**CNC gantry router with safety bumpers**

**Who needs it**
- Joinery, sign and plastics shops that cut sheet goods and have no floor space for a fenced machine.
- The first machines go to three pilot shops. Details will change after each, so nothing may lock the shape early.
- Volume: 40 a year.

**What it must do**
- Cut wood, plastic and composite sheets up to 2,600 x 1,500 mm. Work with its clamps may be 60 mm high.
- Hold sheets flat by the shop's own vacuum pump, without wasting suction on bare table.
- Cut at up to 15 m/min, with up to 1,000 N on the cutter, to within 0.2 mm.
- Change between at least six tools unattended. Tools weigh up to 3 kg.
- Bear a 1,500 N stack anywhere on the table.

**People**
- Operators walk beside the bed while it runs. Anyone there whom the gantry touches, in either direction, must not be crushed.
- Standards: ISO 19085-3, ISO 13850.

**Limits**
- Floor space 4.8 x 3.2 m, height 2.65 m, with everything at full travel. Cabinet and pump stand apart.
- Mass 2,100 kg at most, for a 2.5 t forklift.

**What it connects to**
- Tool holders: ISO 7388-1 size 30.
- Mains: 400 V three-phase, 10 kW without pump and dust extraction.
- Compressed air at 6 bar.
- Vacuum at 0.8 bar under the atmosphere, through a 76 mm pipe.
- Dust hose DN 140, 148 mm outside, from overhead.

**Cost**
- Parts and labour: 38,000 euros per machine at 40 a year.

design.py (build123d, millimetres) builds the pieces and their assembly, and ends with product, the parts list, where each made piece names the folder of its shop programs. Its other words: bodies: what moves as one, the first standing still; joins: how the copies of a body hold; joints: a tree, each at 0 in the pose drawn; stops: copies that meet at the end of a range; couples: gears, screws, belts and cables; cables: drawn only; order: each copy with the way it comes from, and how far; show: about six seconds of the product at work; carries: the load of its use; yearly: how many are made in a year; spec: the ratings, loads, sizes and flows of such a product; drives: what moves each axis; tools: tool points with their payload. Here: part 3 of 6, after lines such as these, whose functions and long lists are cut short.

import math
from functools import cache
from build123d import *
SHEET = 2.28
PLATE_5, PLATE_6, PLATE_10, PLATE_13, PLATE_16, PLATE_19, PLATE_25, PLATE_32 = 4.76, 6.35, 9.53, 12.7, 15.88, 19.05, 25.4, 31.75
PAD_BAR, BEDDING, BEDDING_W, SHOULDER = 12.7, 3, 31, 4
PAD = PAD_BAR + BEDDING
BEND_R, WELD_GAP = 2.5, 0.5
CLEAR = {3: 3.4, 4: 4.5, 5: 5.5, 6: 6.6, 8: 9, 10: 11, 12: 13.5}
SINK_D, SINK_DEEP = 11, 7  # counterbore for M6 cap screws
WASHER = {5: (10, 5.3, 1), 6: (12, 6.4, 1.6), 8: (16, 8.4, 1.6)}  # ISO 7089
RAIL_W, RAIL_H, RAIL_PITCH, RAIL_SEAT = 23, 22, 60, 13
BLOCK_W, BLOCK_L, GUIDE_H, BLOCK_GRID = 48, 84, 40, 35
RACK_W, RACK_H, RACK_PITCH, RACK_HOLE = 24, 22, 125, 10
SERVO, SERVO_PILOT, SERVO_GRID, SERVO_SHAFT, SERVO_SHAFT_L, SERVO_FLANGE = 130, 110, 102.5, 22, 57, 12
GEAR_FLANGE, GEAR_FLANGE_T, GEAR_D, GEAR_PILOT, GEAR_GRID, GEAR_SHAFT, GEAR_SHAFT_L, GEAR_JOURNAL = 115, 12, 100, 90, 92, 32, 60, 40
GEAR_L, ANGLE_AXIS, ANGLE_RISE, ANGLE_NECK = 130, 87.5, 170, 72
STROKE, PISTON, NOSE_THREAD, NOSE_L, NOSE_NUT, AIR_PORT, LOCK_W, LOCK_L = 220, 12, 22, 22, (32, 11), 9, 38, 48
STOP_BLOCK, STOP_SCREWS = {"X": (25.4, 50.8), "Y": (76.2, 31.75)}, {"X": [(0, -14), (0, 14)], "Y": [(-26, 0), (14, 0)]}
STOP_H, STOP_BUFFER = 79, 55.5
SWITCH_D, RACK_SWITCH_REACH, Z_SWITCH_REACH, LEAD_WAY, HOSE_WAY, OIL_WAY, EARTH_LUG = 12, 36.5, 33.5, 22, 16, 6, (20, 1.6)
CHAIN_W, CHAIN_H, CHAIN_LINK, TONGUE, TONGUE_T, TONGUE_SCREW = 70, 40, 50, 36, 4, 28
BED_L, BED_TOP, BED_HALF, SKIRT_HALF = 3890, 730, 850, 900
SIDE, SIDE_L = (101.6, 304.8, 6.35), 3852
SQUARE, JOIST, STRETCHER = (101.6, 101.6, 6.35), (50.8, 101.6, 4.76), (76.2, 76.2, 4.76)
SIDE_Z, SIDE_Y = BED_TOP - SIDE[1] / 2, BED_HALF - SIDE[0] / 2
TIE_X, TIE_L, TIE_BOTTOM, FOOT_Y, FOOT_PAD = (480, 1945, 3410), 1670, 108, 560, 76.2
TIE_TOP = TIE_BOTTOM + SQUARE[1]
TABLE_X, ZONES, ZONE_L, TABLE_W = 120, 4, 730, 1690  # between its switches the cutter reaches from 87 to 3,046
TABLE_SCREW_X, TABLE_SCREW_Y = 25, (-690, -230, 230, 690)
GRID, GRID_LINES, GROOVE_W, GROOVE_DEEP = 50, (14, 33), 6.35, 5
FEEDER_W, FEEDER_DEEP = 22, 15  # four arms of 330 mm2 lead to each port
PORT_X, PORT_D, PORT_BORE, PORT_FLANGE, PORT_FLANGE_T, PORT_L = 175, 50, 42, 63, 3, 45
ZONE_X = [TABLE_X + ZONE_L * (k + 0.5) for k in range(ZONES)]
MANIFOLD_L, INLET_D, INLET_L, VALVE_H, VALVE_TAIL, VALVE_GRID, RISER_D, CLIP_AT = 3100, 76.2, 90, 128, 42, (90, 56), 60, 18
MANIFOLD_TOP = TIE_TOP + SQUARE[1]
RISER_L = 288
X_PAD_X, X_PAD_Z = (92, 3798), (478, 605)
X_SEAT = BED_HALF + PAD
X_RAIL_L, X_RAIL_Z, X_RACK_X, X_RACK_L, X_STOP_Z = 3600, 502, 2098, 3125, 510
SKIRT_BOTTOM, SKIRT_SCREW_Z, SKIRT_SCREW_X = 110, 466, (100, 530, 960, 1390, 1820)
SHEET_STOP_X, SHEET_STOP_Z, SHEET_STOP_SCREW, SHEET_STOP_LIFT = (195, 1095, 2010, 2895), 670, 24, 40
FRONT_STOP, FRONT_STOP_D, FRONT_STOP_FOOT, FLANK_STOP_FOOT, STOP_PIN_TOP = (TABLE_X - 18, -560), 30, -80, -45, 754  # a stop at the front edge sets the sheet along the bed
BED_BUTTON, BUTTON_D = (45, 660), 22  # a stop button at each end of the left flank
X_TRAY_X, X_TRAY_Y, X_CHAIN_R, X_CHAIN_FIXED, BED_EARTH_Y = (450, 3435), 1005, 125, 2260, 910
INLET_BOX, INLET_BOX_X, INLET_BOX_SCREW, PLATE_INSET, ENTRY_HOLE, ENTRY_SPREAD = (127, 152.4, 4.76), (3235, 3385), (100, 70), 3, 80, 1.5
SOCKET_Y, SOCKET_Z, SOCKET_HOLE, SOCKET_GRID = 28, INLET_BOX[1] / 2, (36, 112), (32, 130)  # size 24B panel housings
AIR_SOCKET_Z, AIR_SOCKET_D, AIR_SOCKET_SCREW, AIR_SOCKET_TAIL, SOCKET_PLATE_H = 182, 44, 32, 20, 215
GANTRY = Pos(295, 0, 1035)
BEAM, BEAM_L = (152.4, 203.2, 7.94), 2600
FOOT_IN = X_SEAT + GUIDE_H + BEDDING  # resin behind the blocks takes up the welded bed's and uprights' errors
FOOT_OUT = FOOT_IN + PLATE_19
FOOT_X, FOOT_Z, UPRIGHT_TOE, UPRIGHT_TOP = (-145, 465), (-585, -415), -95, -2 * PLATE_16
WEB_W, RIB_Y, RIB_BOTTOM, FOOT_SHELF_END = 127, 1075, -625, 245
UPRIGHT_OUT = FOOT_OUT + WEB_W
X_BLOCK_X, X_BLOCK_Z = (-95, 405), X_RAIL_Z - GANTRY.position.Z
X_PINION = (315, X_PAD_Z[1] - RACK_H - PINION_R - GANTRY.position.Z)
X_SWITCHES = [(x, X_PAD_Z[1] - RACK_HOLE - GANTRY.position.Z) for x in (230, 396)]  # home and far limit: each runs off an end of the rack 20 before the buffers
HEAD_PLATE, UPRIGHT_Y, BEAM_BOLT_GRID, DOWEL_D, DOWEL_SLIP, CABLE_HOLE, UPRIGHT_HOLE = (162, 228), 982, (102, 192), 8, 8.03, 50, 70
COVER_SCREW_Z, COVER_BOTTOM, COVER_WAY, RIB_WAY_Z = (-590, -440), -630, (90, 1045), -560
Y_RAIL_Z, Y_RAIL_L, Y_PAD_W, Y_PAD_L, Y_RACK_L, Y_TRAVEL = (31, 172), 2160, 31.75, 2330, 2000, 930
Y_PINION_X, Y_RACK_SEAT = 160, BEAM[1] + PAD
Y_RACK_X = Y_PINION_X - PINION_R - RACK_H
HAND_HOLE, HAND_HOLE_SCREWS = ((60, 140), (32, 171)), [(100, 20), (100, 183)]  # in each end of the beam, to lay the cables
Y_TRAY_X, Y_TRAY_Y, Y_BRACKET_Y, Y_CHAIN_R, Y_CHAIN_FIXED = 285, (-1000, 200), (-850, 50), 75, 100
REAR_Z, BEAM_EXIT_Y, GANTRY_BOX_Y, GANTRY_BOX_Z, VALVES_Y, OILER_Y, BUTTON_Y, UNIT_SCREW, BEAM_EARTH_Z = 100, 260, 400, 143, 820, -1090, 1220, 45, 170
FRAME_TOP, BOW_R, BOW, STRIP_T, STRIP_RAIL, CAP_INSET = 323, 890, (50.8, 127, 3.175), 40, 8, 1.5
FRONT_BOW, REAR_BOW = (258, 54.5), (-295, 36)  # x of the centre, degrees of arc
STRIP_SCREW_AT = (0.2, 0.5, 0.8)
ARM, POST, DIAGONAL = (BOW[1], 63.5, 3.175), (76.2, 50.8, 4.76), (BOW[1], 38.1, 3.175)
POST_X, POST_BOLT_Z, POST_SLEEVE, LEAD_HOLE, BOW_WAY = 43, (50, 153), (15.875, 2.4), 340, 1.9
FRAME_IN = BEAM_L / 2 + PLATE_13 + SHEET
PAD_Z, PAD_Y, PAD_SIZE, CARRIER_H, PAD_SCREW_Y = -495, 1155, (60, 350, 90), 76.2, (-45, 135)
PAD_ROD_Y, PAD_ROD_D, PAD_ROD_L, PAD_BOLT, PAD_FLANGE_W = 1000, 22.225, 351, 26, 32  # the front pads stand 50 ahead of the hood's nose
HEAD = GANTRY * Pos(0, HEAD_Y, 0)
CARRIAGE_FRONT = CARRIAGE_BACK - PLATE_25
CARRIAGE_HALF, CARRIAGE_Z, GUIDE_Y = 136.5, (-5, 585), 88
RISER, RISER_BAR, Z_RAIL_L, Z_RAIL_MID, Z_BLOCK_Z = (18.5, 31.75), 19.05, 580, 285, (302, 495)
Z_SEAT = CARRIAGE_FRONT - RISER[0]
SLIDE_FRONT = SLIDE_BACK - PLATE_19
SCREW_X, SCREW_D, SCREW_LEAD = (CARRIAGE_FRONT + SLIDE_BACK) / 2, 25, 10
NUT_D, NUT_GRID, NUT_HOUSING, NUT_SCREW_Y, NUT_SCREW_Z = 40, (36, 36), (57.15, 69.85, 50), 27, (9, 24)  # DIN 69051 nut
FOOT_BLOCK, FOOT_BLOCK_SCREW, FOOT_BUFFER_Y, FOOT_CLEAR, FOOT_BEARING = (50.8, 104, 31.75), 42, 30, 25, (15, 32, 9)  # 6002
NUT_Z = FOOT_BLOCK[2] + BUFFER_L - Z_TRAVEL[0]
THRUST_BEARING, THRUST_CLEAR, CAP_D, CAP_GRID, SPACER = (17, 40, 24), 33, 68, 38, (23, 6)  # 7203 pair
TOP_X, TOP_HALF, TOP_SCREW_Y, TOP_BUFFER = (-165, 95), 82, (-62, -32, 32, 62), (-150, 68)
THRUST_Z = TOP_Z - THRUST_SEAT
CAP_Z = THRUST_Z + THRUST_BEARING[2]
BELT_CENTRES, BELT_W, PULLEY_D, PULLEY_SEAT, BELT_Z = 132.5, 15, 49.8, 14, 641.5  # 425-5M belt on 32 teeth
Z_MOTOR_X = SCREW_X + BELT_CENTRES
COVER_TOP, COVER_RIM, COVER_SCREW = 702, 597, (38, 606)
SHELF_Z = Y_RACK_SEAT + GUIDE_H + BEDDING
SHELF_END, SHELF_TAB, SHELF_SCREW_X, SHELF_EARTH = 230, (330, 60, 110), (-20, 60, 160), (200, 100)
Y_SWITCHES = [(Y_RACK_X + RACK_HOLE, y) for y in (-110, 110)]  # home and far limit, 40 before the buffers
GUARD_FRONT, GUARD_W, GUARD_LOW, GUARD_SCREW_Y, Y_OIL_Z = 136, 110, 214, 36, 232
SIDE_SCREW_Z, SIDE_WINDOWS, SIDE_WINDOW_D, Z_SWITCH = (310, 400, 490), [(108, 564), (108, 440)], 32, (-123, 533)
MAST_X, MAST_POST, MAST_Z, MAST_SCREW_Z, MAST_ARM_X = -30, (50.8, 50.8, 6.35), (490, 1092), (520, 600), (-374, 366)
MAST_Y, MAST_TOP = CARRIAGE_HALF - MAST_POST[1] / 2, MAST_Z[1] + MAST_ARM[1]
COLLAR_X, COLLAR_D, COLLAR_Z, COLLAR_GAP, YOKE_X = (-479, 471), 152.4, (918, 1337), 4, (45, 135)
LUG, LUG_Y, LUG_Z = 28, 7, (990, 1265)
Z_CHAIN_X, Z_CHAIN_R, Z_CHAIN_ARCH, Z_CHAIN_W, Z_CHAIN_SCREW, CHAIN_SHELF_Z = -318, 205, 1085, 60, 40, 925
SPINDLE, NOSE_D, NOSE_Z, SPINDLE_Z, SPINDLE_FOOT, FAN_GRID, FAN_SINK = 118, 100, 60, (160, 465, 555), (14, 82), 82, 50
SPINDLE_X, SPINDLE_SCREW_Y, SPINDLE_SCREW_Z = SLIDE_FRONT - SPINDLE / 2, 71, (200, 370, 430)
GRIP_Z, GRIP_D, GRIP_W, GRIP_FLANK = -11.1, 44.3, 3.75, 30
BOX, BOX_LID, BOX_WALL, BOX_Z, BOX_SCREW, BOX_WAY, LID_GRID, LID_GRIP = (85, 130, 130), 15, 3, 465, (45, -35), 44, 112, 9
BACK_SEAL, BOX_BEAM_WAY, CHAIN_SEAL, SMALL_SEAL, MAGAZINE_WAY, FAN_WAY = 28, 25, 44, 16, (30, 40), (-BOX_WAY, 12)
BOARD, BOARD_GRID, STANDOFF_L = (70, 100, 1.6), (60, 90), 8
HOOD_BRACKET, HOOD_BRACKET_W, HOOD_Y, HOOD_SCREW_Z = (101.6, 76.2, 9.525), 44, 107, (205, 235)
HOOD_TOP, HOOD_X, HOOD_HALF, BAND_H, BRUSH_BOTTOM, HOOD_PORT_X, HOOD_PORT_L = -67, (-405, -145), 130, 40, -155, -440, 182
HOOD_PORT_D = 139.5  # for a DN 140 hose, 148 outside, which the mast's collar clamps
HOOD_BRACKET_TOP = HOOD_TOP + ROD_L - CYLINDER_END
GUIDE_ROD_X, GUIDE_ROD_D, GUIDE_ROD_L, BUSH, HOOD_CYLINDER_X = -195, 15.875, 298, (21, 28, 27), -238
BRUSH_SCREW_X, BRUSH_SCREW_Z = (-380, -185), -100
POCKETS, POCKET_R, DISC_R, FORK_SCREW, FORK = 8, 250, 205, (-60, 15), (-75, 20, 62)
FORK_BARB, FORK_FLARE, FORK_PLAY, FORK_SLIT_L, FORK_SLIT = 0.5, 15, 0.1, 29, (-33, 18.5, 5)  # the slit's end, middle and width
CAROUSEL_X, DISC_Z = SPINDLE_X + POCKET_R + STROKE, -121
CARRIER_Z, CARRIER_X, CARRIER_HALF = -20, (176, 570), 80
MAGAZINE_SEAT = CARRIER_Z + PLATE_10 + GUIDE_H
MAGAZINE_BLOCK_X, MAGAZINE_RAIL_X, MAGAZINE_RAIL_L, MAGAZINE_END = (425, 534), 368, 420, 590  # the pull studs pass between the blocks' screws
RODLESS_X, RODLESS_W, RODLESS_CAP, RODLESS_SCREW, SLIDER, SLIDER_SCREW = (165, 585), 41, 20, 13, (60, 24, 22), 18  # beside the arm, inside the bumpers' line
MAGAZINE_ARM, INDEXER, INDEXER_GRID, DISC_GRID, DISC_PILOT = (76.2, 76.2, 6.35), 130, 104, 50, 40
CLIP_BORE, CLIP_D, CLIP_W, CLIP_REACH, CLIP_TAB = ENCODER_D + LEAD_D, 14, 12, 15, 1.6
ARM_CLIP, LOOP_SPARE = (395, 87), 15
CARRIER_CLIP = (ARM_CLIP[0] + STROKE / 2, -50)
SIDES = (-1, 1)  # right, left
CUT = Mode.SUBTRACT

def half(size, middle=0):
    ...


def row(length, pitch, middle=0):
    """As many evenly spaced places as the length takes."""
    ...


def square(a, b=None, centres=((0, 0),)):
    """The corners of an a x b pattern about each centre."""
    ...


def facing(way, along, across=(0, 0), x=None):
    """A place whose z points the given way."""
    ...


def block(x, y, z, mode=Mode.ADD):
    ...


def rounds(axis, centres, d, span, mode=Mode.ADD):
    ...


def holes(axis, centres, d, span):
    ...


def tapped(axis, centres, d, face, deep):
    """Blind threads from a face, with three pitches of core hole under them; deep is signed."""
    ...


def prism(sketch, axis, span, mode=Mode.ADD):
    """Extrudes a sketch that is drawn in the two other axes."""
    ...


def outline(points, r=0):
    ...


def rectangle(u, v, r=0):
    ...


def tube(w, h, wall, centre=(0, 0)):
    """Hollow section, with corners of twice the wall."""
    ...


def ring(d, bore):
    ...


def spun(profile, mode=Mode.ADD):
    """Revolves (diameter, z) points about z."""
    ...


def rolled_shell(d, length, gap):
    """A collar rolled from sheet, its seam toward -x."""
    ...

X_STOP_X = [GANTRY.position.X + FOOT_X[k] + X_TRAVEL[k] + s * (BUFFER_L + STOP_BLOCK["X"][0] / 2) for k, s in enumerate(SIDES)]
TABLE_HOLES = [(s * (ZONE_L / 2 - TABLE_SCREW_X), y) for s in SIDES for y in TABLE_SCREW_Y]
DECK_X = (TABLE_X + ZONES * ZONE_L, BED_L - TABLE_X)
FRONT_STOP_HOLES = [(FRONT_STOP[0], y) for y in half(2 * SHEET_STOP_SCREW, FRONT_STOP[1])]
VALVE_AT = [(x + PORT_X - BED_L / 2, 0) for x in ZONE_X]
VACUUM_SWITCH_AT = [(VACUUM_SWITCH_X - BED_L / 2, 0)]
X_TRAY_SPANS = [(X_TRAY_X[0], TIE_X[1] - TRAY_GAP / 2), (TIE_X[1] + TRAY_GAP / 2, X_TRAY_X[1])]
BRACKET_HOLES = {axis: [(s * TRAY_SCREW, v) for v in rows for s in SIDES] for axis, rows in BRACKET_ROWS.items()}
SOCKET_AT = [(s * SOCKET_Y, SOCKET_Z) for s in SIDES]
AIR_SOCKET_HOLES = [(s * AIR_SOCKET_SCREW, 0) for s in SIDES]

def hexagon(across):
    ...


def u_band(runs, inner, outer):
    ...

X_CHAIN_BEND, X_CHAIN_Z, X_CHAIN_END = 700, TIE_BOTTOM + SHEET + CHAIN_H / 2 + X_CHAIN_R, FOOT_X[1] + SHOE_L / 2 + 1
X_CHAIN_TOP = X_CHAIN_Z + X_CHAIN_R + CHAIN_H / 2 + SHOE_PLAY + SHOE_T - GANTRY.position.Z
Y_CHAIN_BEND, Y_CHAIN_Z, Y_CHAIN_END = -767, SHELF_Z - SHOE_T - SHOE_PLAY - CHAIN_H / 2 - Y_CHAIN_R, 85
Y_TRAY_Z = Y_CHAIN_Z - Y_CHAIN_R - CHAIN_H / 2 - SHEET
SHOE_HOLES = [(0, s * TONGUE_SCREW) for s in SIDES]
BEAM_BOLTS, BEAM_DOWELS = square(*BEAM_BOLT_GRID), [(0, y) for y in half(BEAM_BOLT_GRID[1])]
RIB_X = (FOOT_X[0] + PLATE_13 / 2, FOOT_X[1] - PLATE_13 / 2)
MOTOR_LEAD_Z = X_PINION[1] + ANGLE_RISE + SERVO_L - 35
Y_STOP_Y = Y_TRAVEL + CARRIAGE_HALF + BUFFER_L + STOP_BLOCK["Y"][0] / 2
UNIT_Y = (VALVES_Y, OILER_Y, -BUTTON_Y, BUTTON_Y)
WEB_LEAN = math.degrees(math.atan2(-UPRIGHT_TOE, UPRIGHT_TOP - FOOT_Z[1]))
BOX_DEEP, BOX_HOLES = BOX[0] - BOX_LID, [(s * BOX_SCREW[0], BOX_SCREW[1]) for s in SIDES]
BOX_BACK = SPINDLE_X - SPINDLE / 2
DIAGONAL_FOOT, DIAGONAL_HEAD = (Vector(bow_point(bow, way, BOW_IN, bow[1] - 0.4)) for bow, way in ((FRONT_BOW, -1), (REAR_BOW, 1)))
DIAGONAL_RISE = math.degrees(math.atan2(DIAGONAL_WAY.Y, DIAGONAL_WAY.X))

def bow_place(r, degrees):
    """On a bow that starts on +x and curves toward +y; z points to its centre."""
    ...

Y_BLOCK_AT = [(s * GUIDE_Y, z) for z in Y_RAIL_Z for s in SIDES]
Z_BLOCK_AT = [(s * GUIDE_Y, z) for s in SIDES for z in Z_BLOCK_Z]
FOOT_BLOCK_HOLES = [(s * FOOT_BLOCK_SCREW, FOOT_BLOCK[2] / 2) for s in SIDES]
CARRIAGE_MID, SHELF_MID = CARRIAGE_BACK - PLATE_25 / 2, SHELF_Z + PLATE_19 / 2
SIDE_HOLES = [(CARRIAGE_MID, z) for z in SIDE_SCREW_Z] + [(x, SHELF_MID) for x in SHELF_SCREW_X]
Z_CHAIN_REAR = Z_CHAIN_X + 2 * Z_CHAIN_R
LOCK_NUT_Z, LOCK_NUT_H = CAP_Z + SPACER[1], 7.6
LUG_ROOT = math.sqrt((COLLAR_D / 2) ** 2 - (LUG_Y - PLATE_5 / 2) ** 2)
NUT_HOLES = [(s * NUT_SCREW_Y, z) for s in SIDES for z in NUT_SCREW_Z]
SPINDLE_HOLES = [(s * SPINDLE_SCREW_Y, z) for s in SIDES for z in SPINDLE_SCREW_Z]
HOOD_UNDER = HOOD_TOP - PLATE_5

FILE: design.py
@cache
def make_hood_bracket():
    """An angle: the corner's outside is at the origin, one leg along +x and one up."""
    long, high, wall = HOOD_BRACKET
    base = HOOD_BRACKET_TOP - wall
    with BuildPart() as p:
        prism(outline([(0, 0), (long, 0), (long, wall), (wall, wall), (wall, high), (0, high)]), "Y", half(HOOD_BRACKET_W))
        holes("X", [(0, z - base) for z in HOOD_SCREW_Z], CLEAR[6], (0, wall))
        holes("Z", [(SLIDE_FRONT - GUIDE_ROD_X, 0)], BUSH[0], (0, wall))
        holes("Z", [(SLIDE_FRONT - HOOD_CYLINDER_X, 0)], NOSE_THREAD + 1, (0, wall))
    return p.part


BUSH_BORE = 15.97
BUSH_PROFILE = [(BUSH[0] - 1, -BUSH[2]), (BUSH[0] + 0.05, -BUSH[2] + 1), (BUSH[0] + 0.05, 0), (BUSH[1], 0), (BUSH[1], BUSH[2])]


@cache
def make_guide_bush():
    with BuildPart() as p:
        spun([(BUSH_BORE, -BUSH[2]), *BUSH_PROFILE, (BUSH_BORE, BUSH[2])])
    return p.part


@cache
def make_guide_rod():
    with BuildPart() as p:
        rounds("Z", [(0, 0)], GUIDE_ROD_D, (0, GUIDE_ROD_L))
        tapped("Z", [(0, 0)], 8, 0, 16)
    return p.part


def hood_plan(inset):
    with BuildSketch() as s:
        with Locations((HOOD_X[0], 0)):
            Circle(HOOD_HALF - inset)
        add(rectangle((HOOD_X[0], HOOD_X[1] - inset), half(2 * (HOOD_HALF - inset))))
    return s.sketch


@cache
def make_hood_plate():
    through = (-PLATE_5, 0)
    with BuildPart() as p:
        prism(hood_plan(0), "Z", through)
        holes("Z", [(SPINDLE_X, 0)], NOSE_D + 8, through)
        holes("Z", [(HOOD_PORT_X, 0)], HOOD_PORT_D - 2 * SHEET, through)
        holes("Z", [(GUIDE_ROD_X, s * HOOD_Y) for s in SIDES], CLEAR[8], through)
        holes("Z", [(HOOD_CYLINDER_X, s * HOOD_Y) for s in SIDES], CLEAR[10], through)
    return p.part


@cache
def make_hood_band():
    with BuildPart() as p:
        with Locations((HOOD_X[0], 0)):
            add(extrude(u_band([HOOD_X[1] - HOOD_X[0]] * 2, HOOD_HALF - SHEET, HOOD_HALF), BAND_H, dir=(0, 0, -1), mode=Mode.PRIVATE))
        holes("Y", [(x, BRUSH_SCREW_Z - HOOD_UNDER) for x in BRUSH_SCREW_X], CLEAR[4], half(2 * HOOD_HALF))
    return p.part


@cache
def make_hood_back():
    with BuildPart() as p:
        block((-SHEET, 0), half(2 * (HOOD_HALF - SHEET)), (-BAND_H, 0))
    return p.part


@cache
def make_hood_port():
    return rolled_shell(HOOD_PORT_D, HOOD_PORT_L, WELD_GAP)


@cache
def make_brush():
    with BuildPart() as p:
        prism(hood_plan(SHEET), "Z", (BRUSH_BOTTOM, BRUSH_SCREW_Z + 8))
        prism(hood_plan(SHEET + 7), "Z", (BRUSH_BOTTOM, BRUSH_SCREW_Z + 8), CUT)
        holes("Y", [(x, BRUSH_SCREW_Z) for x in BRUSH_SCREW_X], 4, half(2 * HOOD_HALF))
    return p.part


# ---------------------------------------------------------------- tool magazine

MAGAZINE_RAIL_HOLES = [(x, 0) for x in row(MAGAZINE_RAIL_L, RAIL_PITCH, MAGAZINE_RAIL_X)]
CARRIER_HOLES = square(BLOCK_GRID, centres=[(x, 0) for x in MAGAZINE_BLOCK_X])
FORK_HOLES = [(FORK_SCREW[0], s * FORK_SCREW[1]) for s in SIDES]
POCKET_AT = [Rot(0, 0, 180 + 360 * k / POCKETS) * Pos(POCKET_R, 0) for k in range(POCKETS)]
CARRIER_TOP, DISC_TOP = CARRIER_Z + PLATE_10, DISC_Z + PLATE_10
FORK_TOP = DISC_TOP + PLATE_10
STORED_Z = -PLATE_10 / 2 - GRIP_Z  # a holder's gauge line over its fork's top
RODLESS_Y, RODLESS_Z = (MAGAZINE_ARM[0] + RODLESS_W) / 2, MAGAZINE_SEAT + MAGAZINE_ARM[1] / 2
RODLESS_HOLES = square(RODLESS_X[1] - RODLESS_X[0] - RODLESS_CAP, 2 * RODLESS_SCREW, [(sum(RODLESS_X) / 2, RODLESS_Z)])
SLIDER_X, SLIDER_TOP, SLIDER_FACE = (sum(RODLESS_X) + STROKE) / 2, RODLESS_Z - RODLESS_W / 2 - 0.5, RODLESS_Y + SLIDER[1] / 2
SLIDER_HOLES = [(SLIDER_X + s * SLIDER_SCREW, SLIDER_TOP - SLIDER[2] / 2) for s in SIDES]


@cache
def make_magazine_arm():
    with BuildPart() as p:
        prism(tube(*MAGAZINE_ARM, (0, MAGAZINE_ARM[1] / 2)), "X", (BEAM[0], MAGAZINE_END))
        holes("Y", [(x, z - MAGAZINE_SEAT) for x, z in RODLESS_HOLES], 5, (0, MAGAZINE_ARM[0]))
        holes("Y", [(ARM_CLIP[0], ARM_CLIP[1] - MAGAZINE_SEAT)], 5, (-MAGAZINE_ARM[0], 0))
        holes("Z", MAGAZINE_RAIL_HOLES, 6, (0, 10))
    return p.part


@cache
def make_arm_end():
    with BuildPart() as p:
        prism(rectangle(half(MAGAZINE_ARM[0] - 2 * PLATE_INSET), half(MAGAZINE_ARM[1] - 2 * PLATE_INSET, RODLESS_Z), 10), "X", (0, PLATE_5))
    return p.part


@cache
def make_magazine_cylinder():
    """Rodless: the piston reaches its slider through a slot along the underside."""
    bore = (RODLESS_X[0] + RODLESS_CAP, RODLESS_X[1] - RODLESS_CAP)
    with BuildPart() as p:
        block(RODLESS_X, half(RODLESS_W, RODLESS_Y), half(RODLESS_W, RODLESS_Z))
        holes("X", [(RODLESS_Y, RODLESS_Z)], 25, bore)
        block(half(STROKE + SLIDER[0], sum(RODLESS_X) / 2), half(8, RODLESS_Y), (SLIDER_TOP, RODLESS_Z), CUT)
        holes("Y", RODLESS_HOLES, CLEAR[5], half(RODLESS_W, RODLESS_Y))
    return p.part


@cache
def make_magazine_piston():
    """The slider holds the brake, and floats across the stroke so that the rail alone guides."""
    with BuildPart() as p:
        rounds("X", [(RODLESS_Y, RODLESS_Z)], 24.9, half(RODLESS_X[1] - RODLESS_X[0] - 2 * RODLESS_CAP - STROKE, SLIDER_X))
        block(half(SLIDER[0] - 10, SLIDER_X), half(7, RODLESS_Y), (SLIDER_TOP, RODLESS_Z))
        block(half(SLIDER[0], SLIDER_X), half(SLIDER[1], RODLESS_Y), (SLIDER_TOP - SLIDER[2], SLIDER_TOP))
        holes("Y", SLIDER_HOLES, 6, (SLIDER_FACE - 12, SLIDER_FACE))
    return p.part


@cache
def make_magazine_switch():
    with BuildPart() as p:
        block(half(26), half(8), (0, 6))
    return p.part


@cache
def make_magazine_carrier():
    through = (0, PLATE_10)
    with BuildPart() as p:
        prism(rectangle((CARRIER_X[0], CARRIER_X[1] + 8), half(2 * CARRIER_HALF + 8), 6), "Z", through)
        holes("Z", CARRIER_HOLES + square(INDEXER_GRID, centres=[(CAROUSEL_X, 0)]), CLEAR[6], through)
        holes("Z", [CARRIER_CLIP], 5, through)
    return p.part


@cache
def make_cable_clip():
    """Its screw is on z, and the cables pass along x."""
    eye = [(CLIP_REACH, CLIP_D / 2)]
    with BuildPart() as p:
        block(half(CLIP_W), (-CLIP_W / 2, CLIP_REACH), (0, CLIP_TAB))
        rounds("X", eye, CLIP_D, half(CLIP_W))
        holes("X", eye, CLIP_BORE, half(CLIP_W))
        holes("Z", [(0, 0)], CLEAR[5], (0, CLIP_TAB))
    return p.part


@cache
def make_carrier_lug():
    with BuildPart() as p:
        block(half(SLIDER[0], SLIDER_X), (0, PLATE_6), (CARRIER_TOP, SLIDER_TOP - 1))
        holes("Y", SLIDER_HOLES, CLEAR[6], (0, PLATE_6))
    return p.part


@cache
def make_indexer():
    with BuildPart() as p:
        prism(rectangle(half(INDEXER), half(INDEXER), 8), "Z", (DISC_TOP + 10, CARRIER_Z))
        prism(rectangle((-30, 30), half(60, -55), 6), "X", (INDEXER / 2, 150))  # servo
        holes("Z", square(INDEXER_GRID), 6, (CARRIER_Z - 14, CARRIER_Z))
        holes("Z", [(0, 0)], 90.1, (DISC_TOP + 10, DISC_TOP + 30))
        holes("Z", [(0, 0)], 100.1, (DISC_TOP + 20, DISC_TOP + 30.1))
    return p.part


@cache
def make_indexer_flange():
    with BuildPart() as p:
        spun([(0, -4), (DISC_PILOT, -4), (DISC_PILOT, 0), (90, 0), (90, 20), (100, 20), (100, 30), (0, 30)])
        holes("Z", square(DISC_GRID), 6, (0, 14))
    return p.part


@cache
def make_carousel_disc():
    through = (0, PLATE_10)
    with BuildPart() as p:
        prism(ring(2 * DISC_R, DISC_PILOT + 0.3), "Z", through)
        holes("Z", square(DISC_GRID), CLEAR[6], through)
        holes("Z", [tuple((at * Pos(*hole)).position)[:2] for at in POCKET_AT for hole in FORK_HOLES], 5, through)
        with PolarLocations(120, POCKETS, 180 / POCKETS):
            Cylinder(30, 2 * PLATE_10, mode=CUT)
    return p.part


FORK_SEAT, FORK_RIDGE = GRIP_D / 2, GRIP_W - FORK_PLAY
FORK_BEVEL = (PLATE_10 - FORK_RIDGE) / 2 / math.tan(math.radians(GRIP_FLANK))
BARB = (math.sqrt(FORK_SEAT ** 2 - (FORK_SEAT - FORK_BARB) ** 2), FORK_SEAT - FORK_BARB)


@cache
def make_tool_fork():
    """A V ridge takes the holder's groove and leads it in from 1.5 too high or low. Two slit fingers of 120 N/mm snap round it with about 60 N."""
    (root, tip, wide), (slit_end, slit_y, slit_w) = FORK, FORK_SLIT
    ridge = [(FORK_BEVEL, 0), (0, (FORK_RIDGE - PLATE_10) / 2), (0, -(FORK_RIDGE + PLATE_10) / 2), (FORK_BEVEL, -PLATE_10)]
    with BuildPart() as p:
        prism(rectangle((root, tip), half(wide), 3), "Z", (-PLATE_10, 0))
        spun([(0, 0), *[(2 * (FORK_SEAT + out), z) for out, z in ridge], (0, -PLATE_10)], CUT)
        for s in SIDES:
            jaw = Pos(BARB[0], s * BARB[1]) * Rot(0, 0, s * FORK_FLARE) * Plane.YZ.offset(-3).location
            flank = outline([(-s * FORK_SEAT, 0), *[(s * out, z) for out, z in ridge], (-s * FORK_SEAT, -PLATE_10)])
            extrude(jaw * flank, tip + 5, dir=jaw.z_axis.direction, mode=CUT)
        with BuildSketch(), Locations(*[(slit_end + FORK_SLIT_L / 2, s * slit_y) for s in SIDES]):
            SlotOverall(FORK_SLIT_L, slit_w)
        extrude(amount=-PLATE_10, mode=CUT)
        holes("Z", FORK_HOLES, CLEAR[5], (-PLATE_10, 0))
    return p.part


# ---------------------------------------------------------------- fasteners

CAP_HEAD = {3: (5.5, 2.5), 4: (7, 3), 5: (8.5, 4), 6: (10, 5), 8: (13, 6), 10: (16, 8), 12: (18, 10)}  # head, key
BUTTON_HEAD = {4: (7.6, 2.2, 2.5), 5: (9.5, 2.75, 3), 6: (10.5, 3.3, 4)}  # head, height, key
NUT = {"ISO4032": {5: (8, 4.7), 6: (10, 5.2), 8: (13, 6.8), 20: (30, 18)}, "ISO4035": {10: (16, 5)}}  # flats, height


@cache
def make_fastener(name):
    standard, size = name.split()
    d, length = [float(n) for n in (size.lstrip("M") + "x0").split("x")[:2]]
    with BuildPart() as p:
        if standard in NUT:
            flats, high = NUT[standard][d]
            prism(hexagon(flats), "Z", (0, high))
            holes("Z", [(0, 0)], d, (0, high))
        elif standard == "ISO7089":
            prism(ring(*WASHER[d][:2]), "Z", (0, WASHER[d][2]))
        elif standard == "ISO2338":
            spun([(0, 0), (0.8 * d, 0), (d, 0.1 * d), (d, length - 0.1 * d), (0.8 * d, length), (0, length)])
        elif standard == "ISO4026":
            rounds("Z", [(0, 0)], d, (-length, 0))
            prism(hexagon(d / 2), "Z", (-d / 2, 0), CUT)
        elif standard == "ISO7380":
            head, high, key = BUTTON_HEAD[d]
            spun([(0, -length), (d, -length), (d, 0), (head, 0), (head, 0.15 * high), (0.9 * head, 0.4 * high), (0.45 * head, high), (0, high)])
            prism(hexagon(key), "Z", (0.35 * high, high), CUT)
        else:
            head, key = CAP_HEAD[d]
            spun([(0, -length), (d, -length), (d, 0), (head, 0), (head, d), (0, d)])
            prism(hexagon(key), "Z", (0.45 * d, d), CUT)
    return p.part


# ---------------------------------------------------------------- where each copy stands

def spread(frame, way, along, centres, x=None):
    return [frame * facing(way, along, c, x) for c in centres]


def within(places, *locals_):
    return [at * local for at in places for local in locals_]


def across(side):
    return "+Y" if side > 0 else "-Y"


def both(place):
    """Right, then left."""
    return [at for s in SIDES for at in (place(s) if isinstance(place(s), list) else [place(s)])]


def rail_screws(rails, length):
    return within(rails, *[Pos(x, 0, RAIL_SEAT) for x in row(length, RAIL_PITCH)])


def rack_screws(racks, length):
    return within(racks, *[Pos(x, RACK_HOLE, RACK_W - SINK_DEEP) for x in row(length, RACK_PITCH)])


def block_screws(blocks, grip):
    return within(blocks, *[Pos(*c, GUIDE_H + grip) for c in square(BLOCK_GRID)])


def on(places, centres, z):
    """Screws that go in along -z of each place."""
    return within(places, *[Pos(*c, z) for c in centres])


def under(places, centres, z):
    return within(places, *[facing("-Z", z, c) for c in centres])


BED, END_FOR_END = Location(), Pos(BED_L, 0) * Rot(0, 0, 180)
ENDS, FLIP = (BED, END_FOR_END), Rot(0, 0, 180)
BOWS = [(FRONT_BOW, -1), (REAR_BOW, 1)]
POST_Y, BOW_Y = FRAME_IN + POST[1] / 2, FRAME_IN + BOW[1] / 2
AT = {}

# Bed
AT["Tie"] = [Pos(x, 0, TIE_BOTTOM + SQUARE[1] / 2) for x in TIE_X]
AT["Stretcher"] = [Pos((a + b) / 2, s * FOOT_Y, TIE_BOTTOM + SQUARE[1] / 2) for a, b in zip(TIE_X, TIE_X[1:]) for s in SIDES]
AT["Foot pad"] = [Pos(x, s * FOOT_Y, TIE_BOTTOM) for x in TIE_X for s in SIDES]
AT["Levelling foot"] = [Pos(x, s * FOOT_Y) for x in TIE_X for s in SIDES]
AT["Foot nut"] = under(AT["Foot pad"], [(0, 0)], -PLATE_19)
AT["Leg"] = [Pos(x, s * (TIE_L - SQUARE[0] - 16) / 2, TIE_TOP) for x in TIE_X for s in SIDES]
AT["Side beam"] = [end * Pos(BED_L / 2, -SIDE_Y, SIDE_Z) for end in ENDS]
MEMBERS = [Pos(TABLE_X + k * ZONE_L, 0, BED_TOP - SQUARE[1] / 2) for k in range(ZONES + 2)]
AT["Front member"], AT["Cross member"] = MEMBERS[:1], MEMBERS[1:]
AT["Joist"] = [Pos(TABLE_X + (k + 0.5) * ZONE_L, 0, BED_TOP - JOIST[1] / 2) for k in range(ZONES + 1)]
AT["X rail pad"] = both(lambda s: Pos(0, s * (BED_HALF + PAD_BAR / 2)))
AT["Manifold"] = [Pos(BED_L / 2, 0, MANIFOLD_TOP - SQUARE[1] / 2)]
AT["Manifold end"] = within(AT["Manifold"], facing("-X", -MANIFOLD_L / 2))
AT["Inlet plate"] = within(AT["Manifold"], facing("+X", MANIFOLD_L / 2))
AT["Inlet pipe"] = within(AT["Inlet plate"], Pos(0, 0, PLATE_5))
AT["Zone valve"] = on(AT["Manifold"], VALVE_AT, SQUARE[1] / 2)
AT["Valve screw"] = on(AT["Zone valve"], square(*VALVE_GRID), 12)
AT["Vacuum switch"] = on(AT["Manifold"], VACUUM_SWITCH_AT, SQUARE[1] / 2)
AT["Riser hose"] = on(AT["Zone valve"], [(0, 0)], VALVE_H)
AT["Hose clip"] = within(AT["Riser hose"], Pos(0, 0, CLIP_AT), Pos(0, 0, RISER_L - CLIP_AT))
AT["Table plate"] = [Pos(x, 0, BED_TOP + PLATE_25) for x in ZONE_X]
AT["Table washer"] = on(AT["Table plate"], TABLE_HOLES, -SINK_DEEP - WASHER[6][2])
AT["Table screw"] = on(AT["Table plate"], TABLE_HOLES, -SINK_DEEP)
AT["Vacuum port"] = on(AT["Table plate"], [(PORT_X, 0)], -FEEDER_DEEP - PORT_FLANGE_T)
AT["Zone gasket"] = on(AT["Table plate"], [(0, 0)], -GROOVE_DEEP)
AT["Rear deck"] = [Pos(sum(DECK_X) / 2, 0, BED_TOP)]
AT["Front panel"], AT["End panel"] = [BED], [END_FOR_END]
AT["Cheek"], AT["Button cheek"] = ([end * Pos(0, side * e * (SKIRT_HALF - SHEET / 2)) for end, e in zip(ENDS, (1, -1))] for side in SIDES)
AT["Bed button"] = spread(BED, "+Y", SKIRT_HALF, [BED_BUTTON, (BED_L - BED_BUTTON[0], BED_BUTTON[1])])
AT["Button contacts"] = under(AT["Bed button"], [(0, 0)], -SHEET)
AT["Skirt left"], AT["Skirt right"] = list(ENDS), list(ENDS)
AT["Deck screw"] = on(AT["Rear deck"], TABLE_HOLES, SHEET) + on(ENDS, [(TABLE_X - TABLE_SCREW_X, y) for y in TABLE_SCREW_Y], BED_TOP + SHEET)
AT["Skirt screw"] = both(lambda s: spread(BED, across(s), s * (BED_HALF + SHEET), [(BED_L / 2 + e * x, SKIRT_SCREW_Z) for e in SIDES for x in SKIRT_SCREW_X]))
AT["X rail"] = AT["X rail bedding"] = both(lambda s: facing(across(s), s * X_SEAT, (BED_L / 2, X_RAIL_Z), "+X" if s > 0 else "-X"))
AT["X rail screw"] = rail_screws(AT["X rail"], X_RAIL_L)
AT["X rack"] = AT["X rack bedding"] = both(lambda s: facing(across(s), s * X_SEAT, (X_RACK_X, X_PAD_Z[1]), "+X" if s > 0 else "-X"))
AT["Sheet stop"] = [Pos(x, -BED_HALF, SHEET_STOP_Z) * FLIP for x in SHEET_STOP_X]
AT["Stop pin"] = on(AT["Sheet stop"], [(0, 16)], FLANK_STOP_FOOT)
AT["Front stop"] = [Pos(*FRONT_STOP, BED_TOP + SHEET)]
AT["Front stop pin"] = on(AT["Front stop"], [(0, 0)], FRONT_STOP_FOOT)
AT["Front stop screw"] = on([BED], FRONT_STOP_HOLES, BED_TOP + SHEET + 8)
AT["Tool setter"] = [Pos(BED_L - SHEET_STOP_X[1], BED_HALF, SHEET_STOP_Z)]
AT["Bed grommet"] = [unit * facing("-Y", -SIDE[0]) for unit in AT["Sheet stop"] + AT["Tool setter"]] + [facing("-Z", BED_TOP - SQUARE[1], FRONT_STOP)]
AT["Flank screw"] = within(AT["Sheet stop"] + AT["Tool setter"], *[facing("+Y", 8, (x, 0)) for x in half(2 * SHEET_STOP_SCREW)])
AT["X tray bracket"] = [Pos(x, X_TRAY_Y, TIE_BOTTOM) * Rot(0, 0, 90) for x in TIE_X]
AT["X tray"], AT["Inlet tray"] = ([Pos(sum(span) / 2, X_TRAY_Y, TIE_BOTTOM)] for span in X_TRAY_SPANS)
AT["Gland plate"], AT["Inlet box"], AT["Socket plate"] = ([Pos(x, X_TRAY_Y, TIE_BOTTOM + SHEET)] for x in (INLET_BOX_X[0], sum(INLET_BOX_X) / 2, INLET_BOX_X[1]))
AT["Inlet box screw"] = under(AT["Inlet box"], square(*INLET_BOX_SCREW), -SHEET)
AT["Inlet seal"] = spread(AT["Gland plate"][0], "-X", -PLATE_5, [(0, SOCKET_Z)])
AT["Air socket"] = spread(AT["Socket plate"][0], "+X", PLATE_5, [(0, AIR_SOCKET_Z)])
AT["Base socket"] = spread(AT["Socket plate"][0], "+X", PLATE_5, SOCKET_AT)
AT["Socket screw"] = on(AT["Base socket"], square(*SOCKET_GRID), 5) + on(AT["Air socket"], AIR_SOCKET_HOLES, 5)
AT["X chain"] = [Pos(X_CHAIN_BEND, X_TRAY_Y, X_CHAIN_Z) * Rot(90, 0, 0)]

# Gantry
AT["X block"] = AT["Block bedding"] = both(lambda s: spread(GANTRY, across(s), s * X_SEAT, [(x, X_BLOCK_Z) for x in X_BLOCK_X]))
AT["X block screw"] = block_screws(AT["X block"], BEDDING + PLATE_19)
AT["Foot plate"] = both(lambda s: GANTRY * Pos(0, s * (FOOT_IN + PLATE_19 / 2)))

AT["Front web"] = both(lambda s: GANTRY * Pos(UPRIGHT_TOE, s * (FOOT_OUT + WEB_W / 2), FOOT_Z[1]) * Rot(0, WEB_LEAN, 0))
AT["Rear web"] = both(lambda s: GANTRY * Pos(BEAM[0], s * (FOOT_OUT + WEB_W / 2), FOOT_Z[1]))
AT["Upright skin"] = both(lambda s: GANTRY * Pos(0, s * (UPRIGHT_OUT + PLATE_6 / 2)))
AT["Foot shelf"] = both(lambda s: GANTRY * Pos(0, s * (FOOT_OUT + RIB_Y) / 2, FOOT_Z[1]))
AT["Foot rib"] = both(lambda s: [GANTRY * Pos(x, 0) * Rot(0, 0, 90 - 90 * s) for x in RIB_X])
AT["Drive cover"] = both(lambda s: GANTRY * Pos(sum(FOOT_X) / 2, 0) * Rot(0, 0, 90 - 90 * s))
AT["Drive cover screw"] = both(lambda s: spread(GANTRY, across(s), s * (RIB_Y + SHEET), [(x, z) for x in RIB_X for z in COVER_SCREW_Z]))
AT["Rib grommet"] = both(lambda s: [GANTRY * facing(way, x - e * PLATE_13 / 2, (s * X_TRAY_Y, RIB_WAY_Z)) for e, x, way in zip(SIDES, RIB_X, ("+X", "-X"))])
AT["Upright grommet"] = [at for shelf, web in zip(AT["Foot shelf"], AT["Rear web"]) for at in (shelf * facing("-Z", -PLATE_6, (BEAM[0] / 2, 0)), web * facing("+X", 0, (0, MOTOR_LEAD_Z - FOOT_Z[1])))]
AT["Cover grommet"] = on(AT["Drive cover"], [(s * COVER_WAY[0], COVER_WAY[1]) for s in SIDES], COVER_BOTTOM + SHEET)
AT["Chain foot"] = [GANTRY * Pos(X_CHAIN_END, X_TRAY_Y, X_CHAIN_TOP)]
AT["Upright head"] = both(lambda s: GANTRY * Pos(BEAM[0] / 2, s * UPRIGHT_Y, UPRIGHT_TOP))
AT["Beam foot"] = on(AT["Upright head"], [(0, 0)], PLATE_16)
AT["Beam bolt"] = under(AT["Upright head"], BEAM_BOLTS, 0)
AT["Beam dowel"] = on(AT["Upright head"], BEAM_DOWELS, 2)
AT["X gearbox"] = both(lambda s: GANTRY * facing(across(s), s * FOOT_OUT, X_PINION, "-X" if s > 0 else "+X"))
AT["X gear output"] = AT["X pinion"] = AT["X gearbox"]
AT["X servo"] = AT["X rotor"] = AT["X gear input"] = both(lambda s: GANTRY * Pos(X_PINION[0], s * (FOOT_OUT + ANGLE_AXIS), X_PINION[1] + ANGLE_RISE) * FLIP)
AT["X switch"] = both(lambda s: spread(GANTRY, across(s), s * FOOT_OUT, X_SWITCHES))
AT["Beam"] = [GANTRY]
AT["Beam grommet"] = spread(GANTRY, "-Z", 0, [(BEAM[0] / 2, s * UPRIGHT_Y) for s in SIDES]) + spread(GANTRY, "+X", BEAM[0], [(BEAM_EXIT_Y, REAR_Z)])
AT["Beam end"] = both(lambda s: GANTRY * Pos(0, s * (BEAM_L + PLATE_13) / 2))
AT["End cover"] = both(lambda s: GANTRY * Pos(0, s * (FRAME_IN - SHEET / 2)))
AT["End cover screw"] = both(lambda s: spread(GANTRY, across(s), s * FRAME_IN, HAND_HOLE_SCREWS))
AT["Y rail pad"] = spread(GANTRY, "-X", 0, [(0, z) for z in Y_RAIL_Z])
AT["Y rail"] = AT["Y rail bedding"] = on(AT["Y rail pad"], [(0, 0)], PAD)
AT["Y rail screw"] = rail_screws(AT["Y rail"], Y_RAIL_L)
AT["Y rack pad"] = [GANTRY * Pos(Y_RACK_X + RACK_HOLE, 0, BEAM[1]) * Rot(0, 0, -90)]
AT["Y rack"] = AT["Y rack bedding"] = on(AT["Y rack pad"], [(0, -RACK_HOLE)], PAD)
AT["X rack screw"], AT["Y rack screw"] = rack_screws(AT["X rack"], X_RACK_L), rack_screws(AT["Y rack"], Y_RACK_L)
AT["X stop block"] = both(lambda s: [facing(across(s), s * (BED_HALF + PAD_BAR), (x, X_STOP_Z), way) for x, way in zip(X_STOP_X, ("+X", "-X"))])
AT["Y stop block"] = both(lambda s: GANTRY * facing("-X", -PAD_BAR, (s * Y_STOP_Y, Y_RAIL_Z[1]), across(-s)))
for axis in "XY":
    AT[f"{axis} stop screw"] = on(AT[f"{axis} stop block"], STOP_SCREWS[axis], STOP_H)
    AT[f"{axis} buffer"] = within(AT[f"{axis} stop block"], facing("+X", STOP_BLOCK[axis][0] / 2, (0, STOP_BUFFER)))
AT["Y tray bracket"] = [GANTRY * Pos(Y_TRAY_X, y, Y_TRAY_Z) for y in Y_BRACKET_Y]
AT["Y tray"] = [GANTRY * Pos(Y_TRAY_X, sum(Y_TRAY_Y) / 2, Y_TRAY_Z) * Rot(0, 0, 90)]
AT["Y chain"] = [GANTRY * Pos(Y_TRAY_X, Y_CHAIN_BEND, Y_CHAIN_Z) * facing("+X", 0)]
AT["X chain shoe"], AT["Y chain shoe"] = AT["Chain foot"], [HEAD * Pos(Y_TRAY_X, Y_CHAIN_END, SHELF_Z) * Rot(0, 0, 90)]
for axis, run, r, grip in (("X", X_CHAIN_FIXED - X_CHAIN_BEND, X_CHAIN_R, PLATE_13), ("Y", Y_CHAIN_FIXED - Y_CHAIN_BEND, Y_CHAIN_R, PLATE_19)):
    AT[f"{axis} tray screw"] = on(AT[f"{axis} tray bracket"], BRACKET_HOLES[axis], SHEET)
    AT[f"{axis} chain screw"] = spread(AT[f"{axis} chain"][0], "+Y", TONGUE_T - r - CHAIN_H / 2, [(run + TONGUE / 2, s * TONGUE_SCREW) for s in SIDES])
    AT[f"{axis} chain nut"] = under(AT[f"{axis} chain screw"], [(0, 0)], -TONGUE_T - SHEET)
    AT[f"{axis} shoe screw"] = on(AT[f"{axis} chain shoe"], SHOE_HOLES, grip)
AT["Valve island"], AT["Oil pump"], *BUTTONS = [[at] for at in spread(GANTRY, "+X", BEAM[0], [(y, REAR_Z) for y in UNIT_Y])]
AT["Stop button"] = BUTTONS[0] + BUTTONS[1]
AT["Unit screw"] = on(AT["Valve island"] + AT["Oil pump"] + AT["Stop button"], [(0, s * UNIT_SCREW) for s in SIDES], 4)

# Bumpers
for name, (bow, way) in zip(("Front", "Rear"), BOWS):
    AT[f"{name} bow"] = AT[f"{name} strip"] = both(lambda s: GANTRY * facing(across(way), s * BOW_Y, (bow[0], FRAME_TOP), "+X" if way > 0 else "-X"))
    AT[f"{name} bow cap"] = within(AT[f"{name} bow"], facing("-Y", 0, (BOW_R - BOW[0] / 2, 0)), Rot(0, 0, bow[1]) * facing("+Y", 0, (BOW_R - BOW[0] / 2, 0)))
    AT[f"{name} strip screw"] = within(AT[f"{name} bow"], *[bow_place(BOW_R - BOW[2] - 0.02, share * bow[1]) for share in STRIP_SCREW_AT])
AT["Bow cap"] = AT.pop("Front bow cap") + AT.pop("Rear bow cap")
AT["Strip screw"] = AT.pop("Front strip screw") + AT.pop("Rear strip screw")
AT["Bumper arm"] = both(lambda s: GANTRY * Pos(0, s * BOW_Y, FRAME_TOP))
AT["Bumper diagonal"] = both(lambda s: GANTRY * Pos(DIAGONAL_FOOT.X, s * BOW_Y, DIAGONAL_FOOT.Y) * Rot(0, -DIAGONAL_RISE, 0))
AT["Bumper post"] = both(lambda s: GANTRY * Pos(POST_X, s * POST_Y))
AT["Post sleeve"] = both(lambda s: spread(GANTRY, across(s), s * POST_Y, [(POST_X, z) for z in POST_BOLT_Z]))
AT["Post bolt"] = both(lambda s: spread(GANTRY, across(s), s * (FRAME_IN + POST[1]), [(POST_X, z) for z in POST_BOLT_Z]))
ROD_END = FOOT_X[0] - 2 * PLATE_10 - PAD_ROD_L
AT["Pad rod"] = both(lambda s: GANTRY * facing("-X", FOOT_X[0] - PLATE_10, (s * PAD_ROD_Y, PAD_Z)))
AT["Rod flange"] = on(AT["Pad rod"], [(0, 0)], -PLATE_10) + on(AT["Pad rod"], [(0, 0)], PAD_ROD_L)
AT["Pad carrier"] = [GANTRY * facing(way, x, (s * PAD_Y, PAD_Z), across(s)) for way, x in (("-X", ROD_END - PLATE_10 / 2), ("+X", FOOT_X[1] + PLATE_10 / 2)) for s in SIDES]
AT["Sensing pad"] = on(AT["Pad carrier"], [(0, 0)], PLATE_10 / 2)
AT["Pad screw"] = under(AT["Pad carrier"], [(x, 0) for x in PAD_SCREW_Y], -PLATE_10 / 2)
PAD_BOLTS = [(s * PAD_ROD_Y, PAD_Z + e * PAD_BOLT) for s in SIDES for e in SIDES]
AT["Front pad bolt"] = spread(GANTRY, "+X", ROD_END + PLATE_10, PAD_BOLTS)
AT["Rear pad bolt"] = spread(GANTRY, "-X", FOOT_X[1] - PLATE_13, PAD_BOLTS)
AT["Rod bolt"] = spread(GANTRY, "-X", FOOT_X[0] - PLATE_10, PAD_BOLTS)
AT["Rod nut"] = spread(GANTRY, "+X", FOOT_X[0] + PLATE_13, PAD_BOLTS)

# Carriage
SCREW_AXIS = HEAD * Pos(SCREW_X, 0)
AT["Y block"] = spread(HEAD, "-X", -PAD, Y_BLOCK_AT)
AT["Y block screw"] = block_screws(AT["Y block"], PLATE_25 - SINK_DEEP)
AT["Carriage plate"] = [HEAD]
AT["Side plate"] = both(lambda s: HEAD * Pos(0, s * (CARRIAGE_HALF + PLATE_10 / 2)))
AT["Side plate screw"] = both(lambda s: spread(HEAD, across(s), s * (CARRIAGE_HALF + PLATE_10), SIDE_HOLES))
AT["Z switch"] = both(lambda s: HEAD * facing(across(s), s * (CARRIAGE_HALF + PLATE_10), Z_SWITCH))
AT["Side grommet"] = both(lambda s: HEAD * facing(across(-s), s * CARRIAGE_HALF, SIDE_WINDOWS[0]))
AT["Motor shelf"] = [HEAD * Pos(0, 0, SHELF_Z)]
AT["Y switch"] = on(AT["Motor shelf"], Y_SWITCHES, PLATE_19)
AT["Pinion guard"] = [HEAD]
AT["Guard screw"] = spread(HEAD, "+X", SHELF_END + SHEET, [(s * GUARD_SCREW_Y, SHELF_MID) for s in SIDES])
AT["Earth lug"] = [Pos(TIE_X[2], BED_EARTH_Y, TIE_BOTTOM) * FLIP, GANTRY * facing("+X", BEAM[0], (BEAM_EXIT_Y, BEAM_EARTH_Z), "-Y"), *on(AT["Motor shelf"], [SHELF_EARTH], PLATE_19)]
AT["Earth screw"] = on(AT["Earth lug"], [(0, 0)], EARTH_LUG[1])
AT["Y gearbox"] = AT["Y gear output"] = AT["Y pinion"] = on(AT["Motor shelf"], [(Y_PINION_X, 0)], PLATE_19)
AT["Y servo"] = AT["Y rotor"] = AT["Y gear input"] = within(AT["Y gearbox"], Pos(0, 0, GEAR_L) * Rot(0, 0, 90))
for axis in "XY":
    AT[f"{axis} gearbox washer"] = on(AT[f"{axis} gearbox"], square(GEAR_GRID), GEAR_FLANGE_T)
    AT[f"{axis} gearbox screw"] = on(AT[f"{axis} gearbox washer"], [(0, 0)], WASHER[8][2])
    AT[f"{axis} servo screw"] = on(AT[f"{axis} servo"], square(SERVO_GRID), SERVO_FLANGE)
AT["Z riser"] = spread(HEAD, "-X", CARRIAGE_FRONT, [(s * GUIDE_Y, Z_RAIL_MID) for s in SIDES], "+Z")
AT["Z rail"] = on(AT["Z riser"], [(0, 0)], RISER[0])
AT["Z rail screw"] = rail_screws(AT["Z rail"], Z_RAIL_L)
AT["Foot bearing block"] = AT["Ball screw"] = [SCREW_AXIS]
AT["Foot block screw"] = spread(HEAD, "-X", CARRIAGE_FRONT - FOOT_BLOCK[0], FOOT_BLOCK_HOLES)
AT["Foot bearing outer"] = AT["Foot bearing inner"] = on([SCREW_AXIS], [(0, 0)], FOOT_BLOCK[2] - FOOT_BEARING[2])
AT["Top plate"] = [HEAD * Pos(0, 0, CARRIAGE_Z[1])]
AT["Top plate screw"] = on(AT["Top plate"], [(CARRIAGE_MID, y) for y in TOP_SCREW_Y], PLATE_32)
AT["Z buffer"] = on([SCREW_AXIS], [(0, s * FOOT_BUFFER_Y) for s in SIDES], FOOT_BLOCK[2]) + under(AT["Top plate"], [(TOP_BUFFER[0], s * TOP_BUFFER[1]) for s in SIDES], 0)
AT["Thrust bearing outer"] = AT["Thrust bearing inner"] = on([SCREW_AXIS], [(0, 0)], THRUST_Z)
AT["Bearing cap"] = AT["Screw spacer"] = on([SCREW_AXIS], [(0, 0)], CAP_Z)
AT["Bearing cap screw"] = on(AT["Bearing cap"], square(CAP_GRID), PLATE_5)
AT["Lock nut"] = on([SCREW_AXIS], [(0, 0)], LOCK_NUT_Z)
AT["Z servo"], AT["Z rotor"] = ([HEAD * facing("-Z", CARRIAGE_Z[1], (Z_MOTOR_X, 0), x)] for x in ("+Y", "+X"))
AT["Z servo washer"] = under(AT["Z servo"], square(SERVO_GRID), -PLATE_32)
AT["Z servo screw"] = on(AT["Z servo washer"], [(0, 0)], WASHER[8][2])
AT["Z servo nut"] = on(AT["Z servo"], square(SERVO_GRID), SERVO_FLANGE)
AT["Screw pulley"] = AT["Screw key"] = [HEAD * facing("+Z", BELT_Z, (SCREW_X, 0))]
AT["Motor pulley"] = AT["Motor key"] = [HEAD * facing("-Z", BELT_Z, (Z_MOTOR_X, 0))]
AT["Screw pulley set screw"] = within(AT["Screw pulley"], facing("+X", PULLEY_SEAT / 2 + 12, (0, 16)))
AT["Motor pulley set screw"] = within(AT["Motor pulley"], facing("+X", SERVO_SHAFT / 2 + 8, (0, 16)))
AT["Z belt"] = [HEAD * Pos(SCREW_X + BELT_CENTRES / 2, 0, BELT_Z)]
AT["Belt cover"] = [HEAD * Pos(0, 0, COVER_TOP)]
AT["Belt cover screw"] = [HEAD * facing(way, x, (s * COVER_SCREW[0], COVER_SCREW[1])) for way, x in (("-X", TOP_X[0] - SHEET), ("+X", TOP_X[1] + SHEET)) for s in SIDES]
AT["Mast post"] = both(lambda s: HEAD * Pos(MAST_X, s * MAST_Y, MAST_Z[0]) * Rot(0, 0, 90 - 90 * s))
AT["Mast screw"] = both(lambda s: spread(HEAD, across(s), s * (CARRIAGE_HALF + PLATE_10), [(MAST_X, z) for z in MAST_SCREW_Z]))
AT["Mast arm"] = both(lambda s: HEAD * Pos(0, s * MAST_Y, MAST_Z[1]))
AT["Gusset"] = both(lambda s: [HEAD * Pos(MAST_X + e * MAST_POST[0] / 2, s * (MAST_Y + 10), MAST_Z[1]) * Rot(0, 0, 90 - 90 * e) for e in SIDES])
AT["Collar yoke"] = [HEAD * Pos(x, 0, MAST_TOP) * Rot(0, 0, turn) for x, turn in zip(COLLAR_X, (0, 180))]
AT["Dust collar"] = [HEAD * Pos(x, 0, COLLAR_Z[0]) * Rot(0, 0, turn) for x, turn in zip(COLLAR_X, (0, 180))]
LUG_AT = [(-LUG_ROOT - LUG / 2, z - COLLAR_Z[0]) for z in LUG_Z]
AT["Collar lug"] = within(AT["Dust collar"], *[Pos(x, s * LUG_Y, z) for x, z in LUG_AT for s in SIDES])
AT["Collar screw"] = [at * facing("-Y", -LUG_Y - PLATE_5 / 2, c) for at in AT["Dust collar"] for c in LUG_AT]
AT["Collar nut"] = [at * facing("+Y", LUG_Y + PLATE_5 / 2, c) for at in AT["Dust collar"] for c in LUG_AT]
AT["Chain shelf"] = [HEAD * Pos(0, 0, CHAIN_SHELF_Z)]
AT["Z chain"] = [HEAD * facing("-Y", 0, (Z_CHAIN_X + Z_CHAIN_R, Z_CHAIN_ARCH), "-Z")]
AT["Z chain screw"] = on(AT["Chain shelf"], [(Z_CHAIN_REAR, s * Z_CHAIN_SCREW) for s in SIDES], TONGUE_T)
AT["Z chain shoe"] = [HEAD * Pos(Z_CHAIN_X, 0, BOX_Z + BOX[2] / 2)]
AT["Z shoe screw"] = on(AT["Z chain shoe"], [(0, s * Z_CHAIN_SCREW) for s in SIDES], TONGUE_T)
AT["Z shoe nut"] = under(AT["Z shoe screw"], [(0, 0)], -TONGUE_T - BOX_WALL)

# Slide
AT["Z block"] = spread(HEAD, "-X", Z_SEAT, Z_BLOCK_AT, "+Z")
AT["Z block screw"] = block_screws(AT["Z block"], PLATE_19 - SINK_DEEP)
AT["Slide plate"] = [HEAD]
AT["Nut housing"] = AT["Ball nut"] = on([SCREW_AXIS], [(0, 0)], NUT_Z)
AT["Ball nut screw"] = on(AT["Ball nut"], square(*NUT_GRID), NUT_HOUSING[2] + 12)
AT["Nut housing screw"] = spread(HEAD, "-X", SLIDE_FRONT + SINK_DEEP, [(y, NUT_Z + z) for y, z in NUT_HOLES])
AT["Spindle body"] = AT["Spindle nose"] = AT["Spindle fan"] = AT["Spindle terminal box"] = [HEAD * Pos(SPINDLE_X, 0)]
AT["Fan screw"] = on(AT["Spindle fan"], square(FAN_GRID), SPINDLE_Z[2] - FAN_SINK)
AT["Spindle screw"] = spread(HEAD, "-X", SLIDE_FRONT - SPINDLE_FOOT[0], SPINDLE_HOLES)
AT["Spindle shaft"] = [HEAD * Pos(SPINDLE_X, 0, NOSE_Z)]
AT["Gantry box"], AT["Head box"] = [GANTRY * facing("+X", BEAM[0], (GANTRY_BOX_Y, GANTRY_BOX_Z))], [HEAD * facing("-X", BOX_BACK, (0, BOX_Z), "-Y")]
AT["Box lid"] = BOXES = AT["Gantry box"] + AT["Head box"]
AT["Box screw"] = on(BOXES, BOX_HOLES, BOX_WALL)
AT["Right box seal"], AT["Left box seal"] = (on(AT["Gantry box"], [(s * BOX_WAY, 0)], BOX_WALL) for s in SIDES)
AT["Magazine seal"] = within(AT["Gantry box"], facing("+Y", BOX_WALL - BOX[2] / 2, MAGAZINE_WAY))
AT["Upper head seal"], AT["Lower head seal"] = (spread(HEAD, way, BOX_Z + s * (BOX[2] / 2 - BOX_WALL), [(Z_CHAIN_X, 0)]) for way, s in (("-Z", 1), ("+Z", -1)))
AT["Fan seal"] = on(AT["Head box"], [FAN_WAY], BOX_WALL)
AT["IO board"] = on(BOXES, [(0, 0)], STANDOFF_L)
AT["Board screw"] = on(AT["IO board"], square(*BOARD_GRID), BOARD[2])
AT["Lid screw"] = on(BOXES, square(LID_GRID), BOX_DEEP + LID_GRIP)
AT["Hood bracket"] = both(lambda s: HEAD * Pos(SLIDE_FRONT, s * HOOD_Y, HOOD_BRACKET_TOP - HOOD_BRACKET[2]) * FLIP)
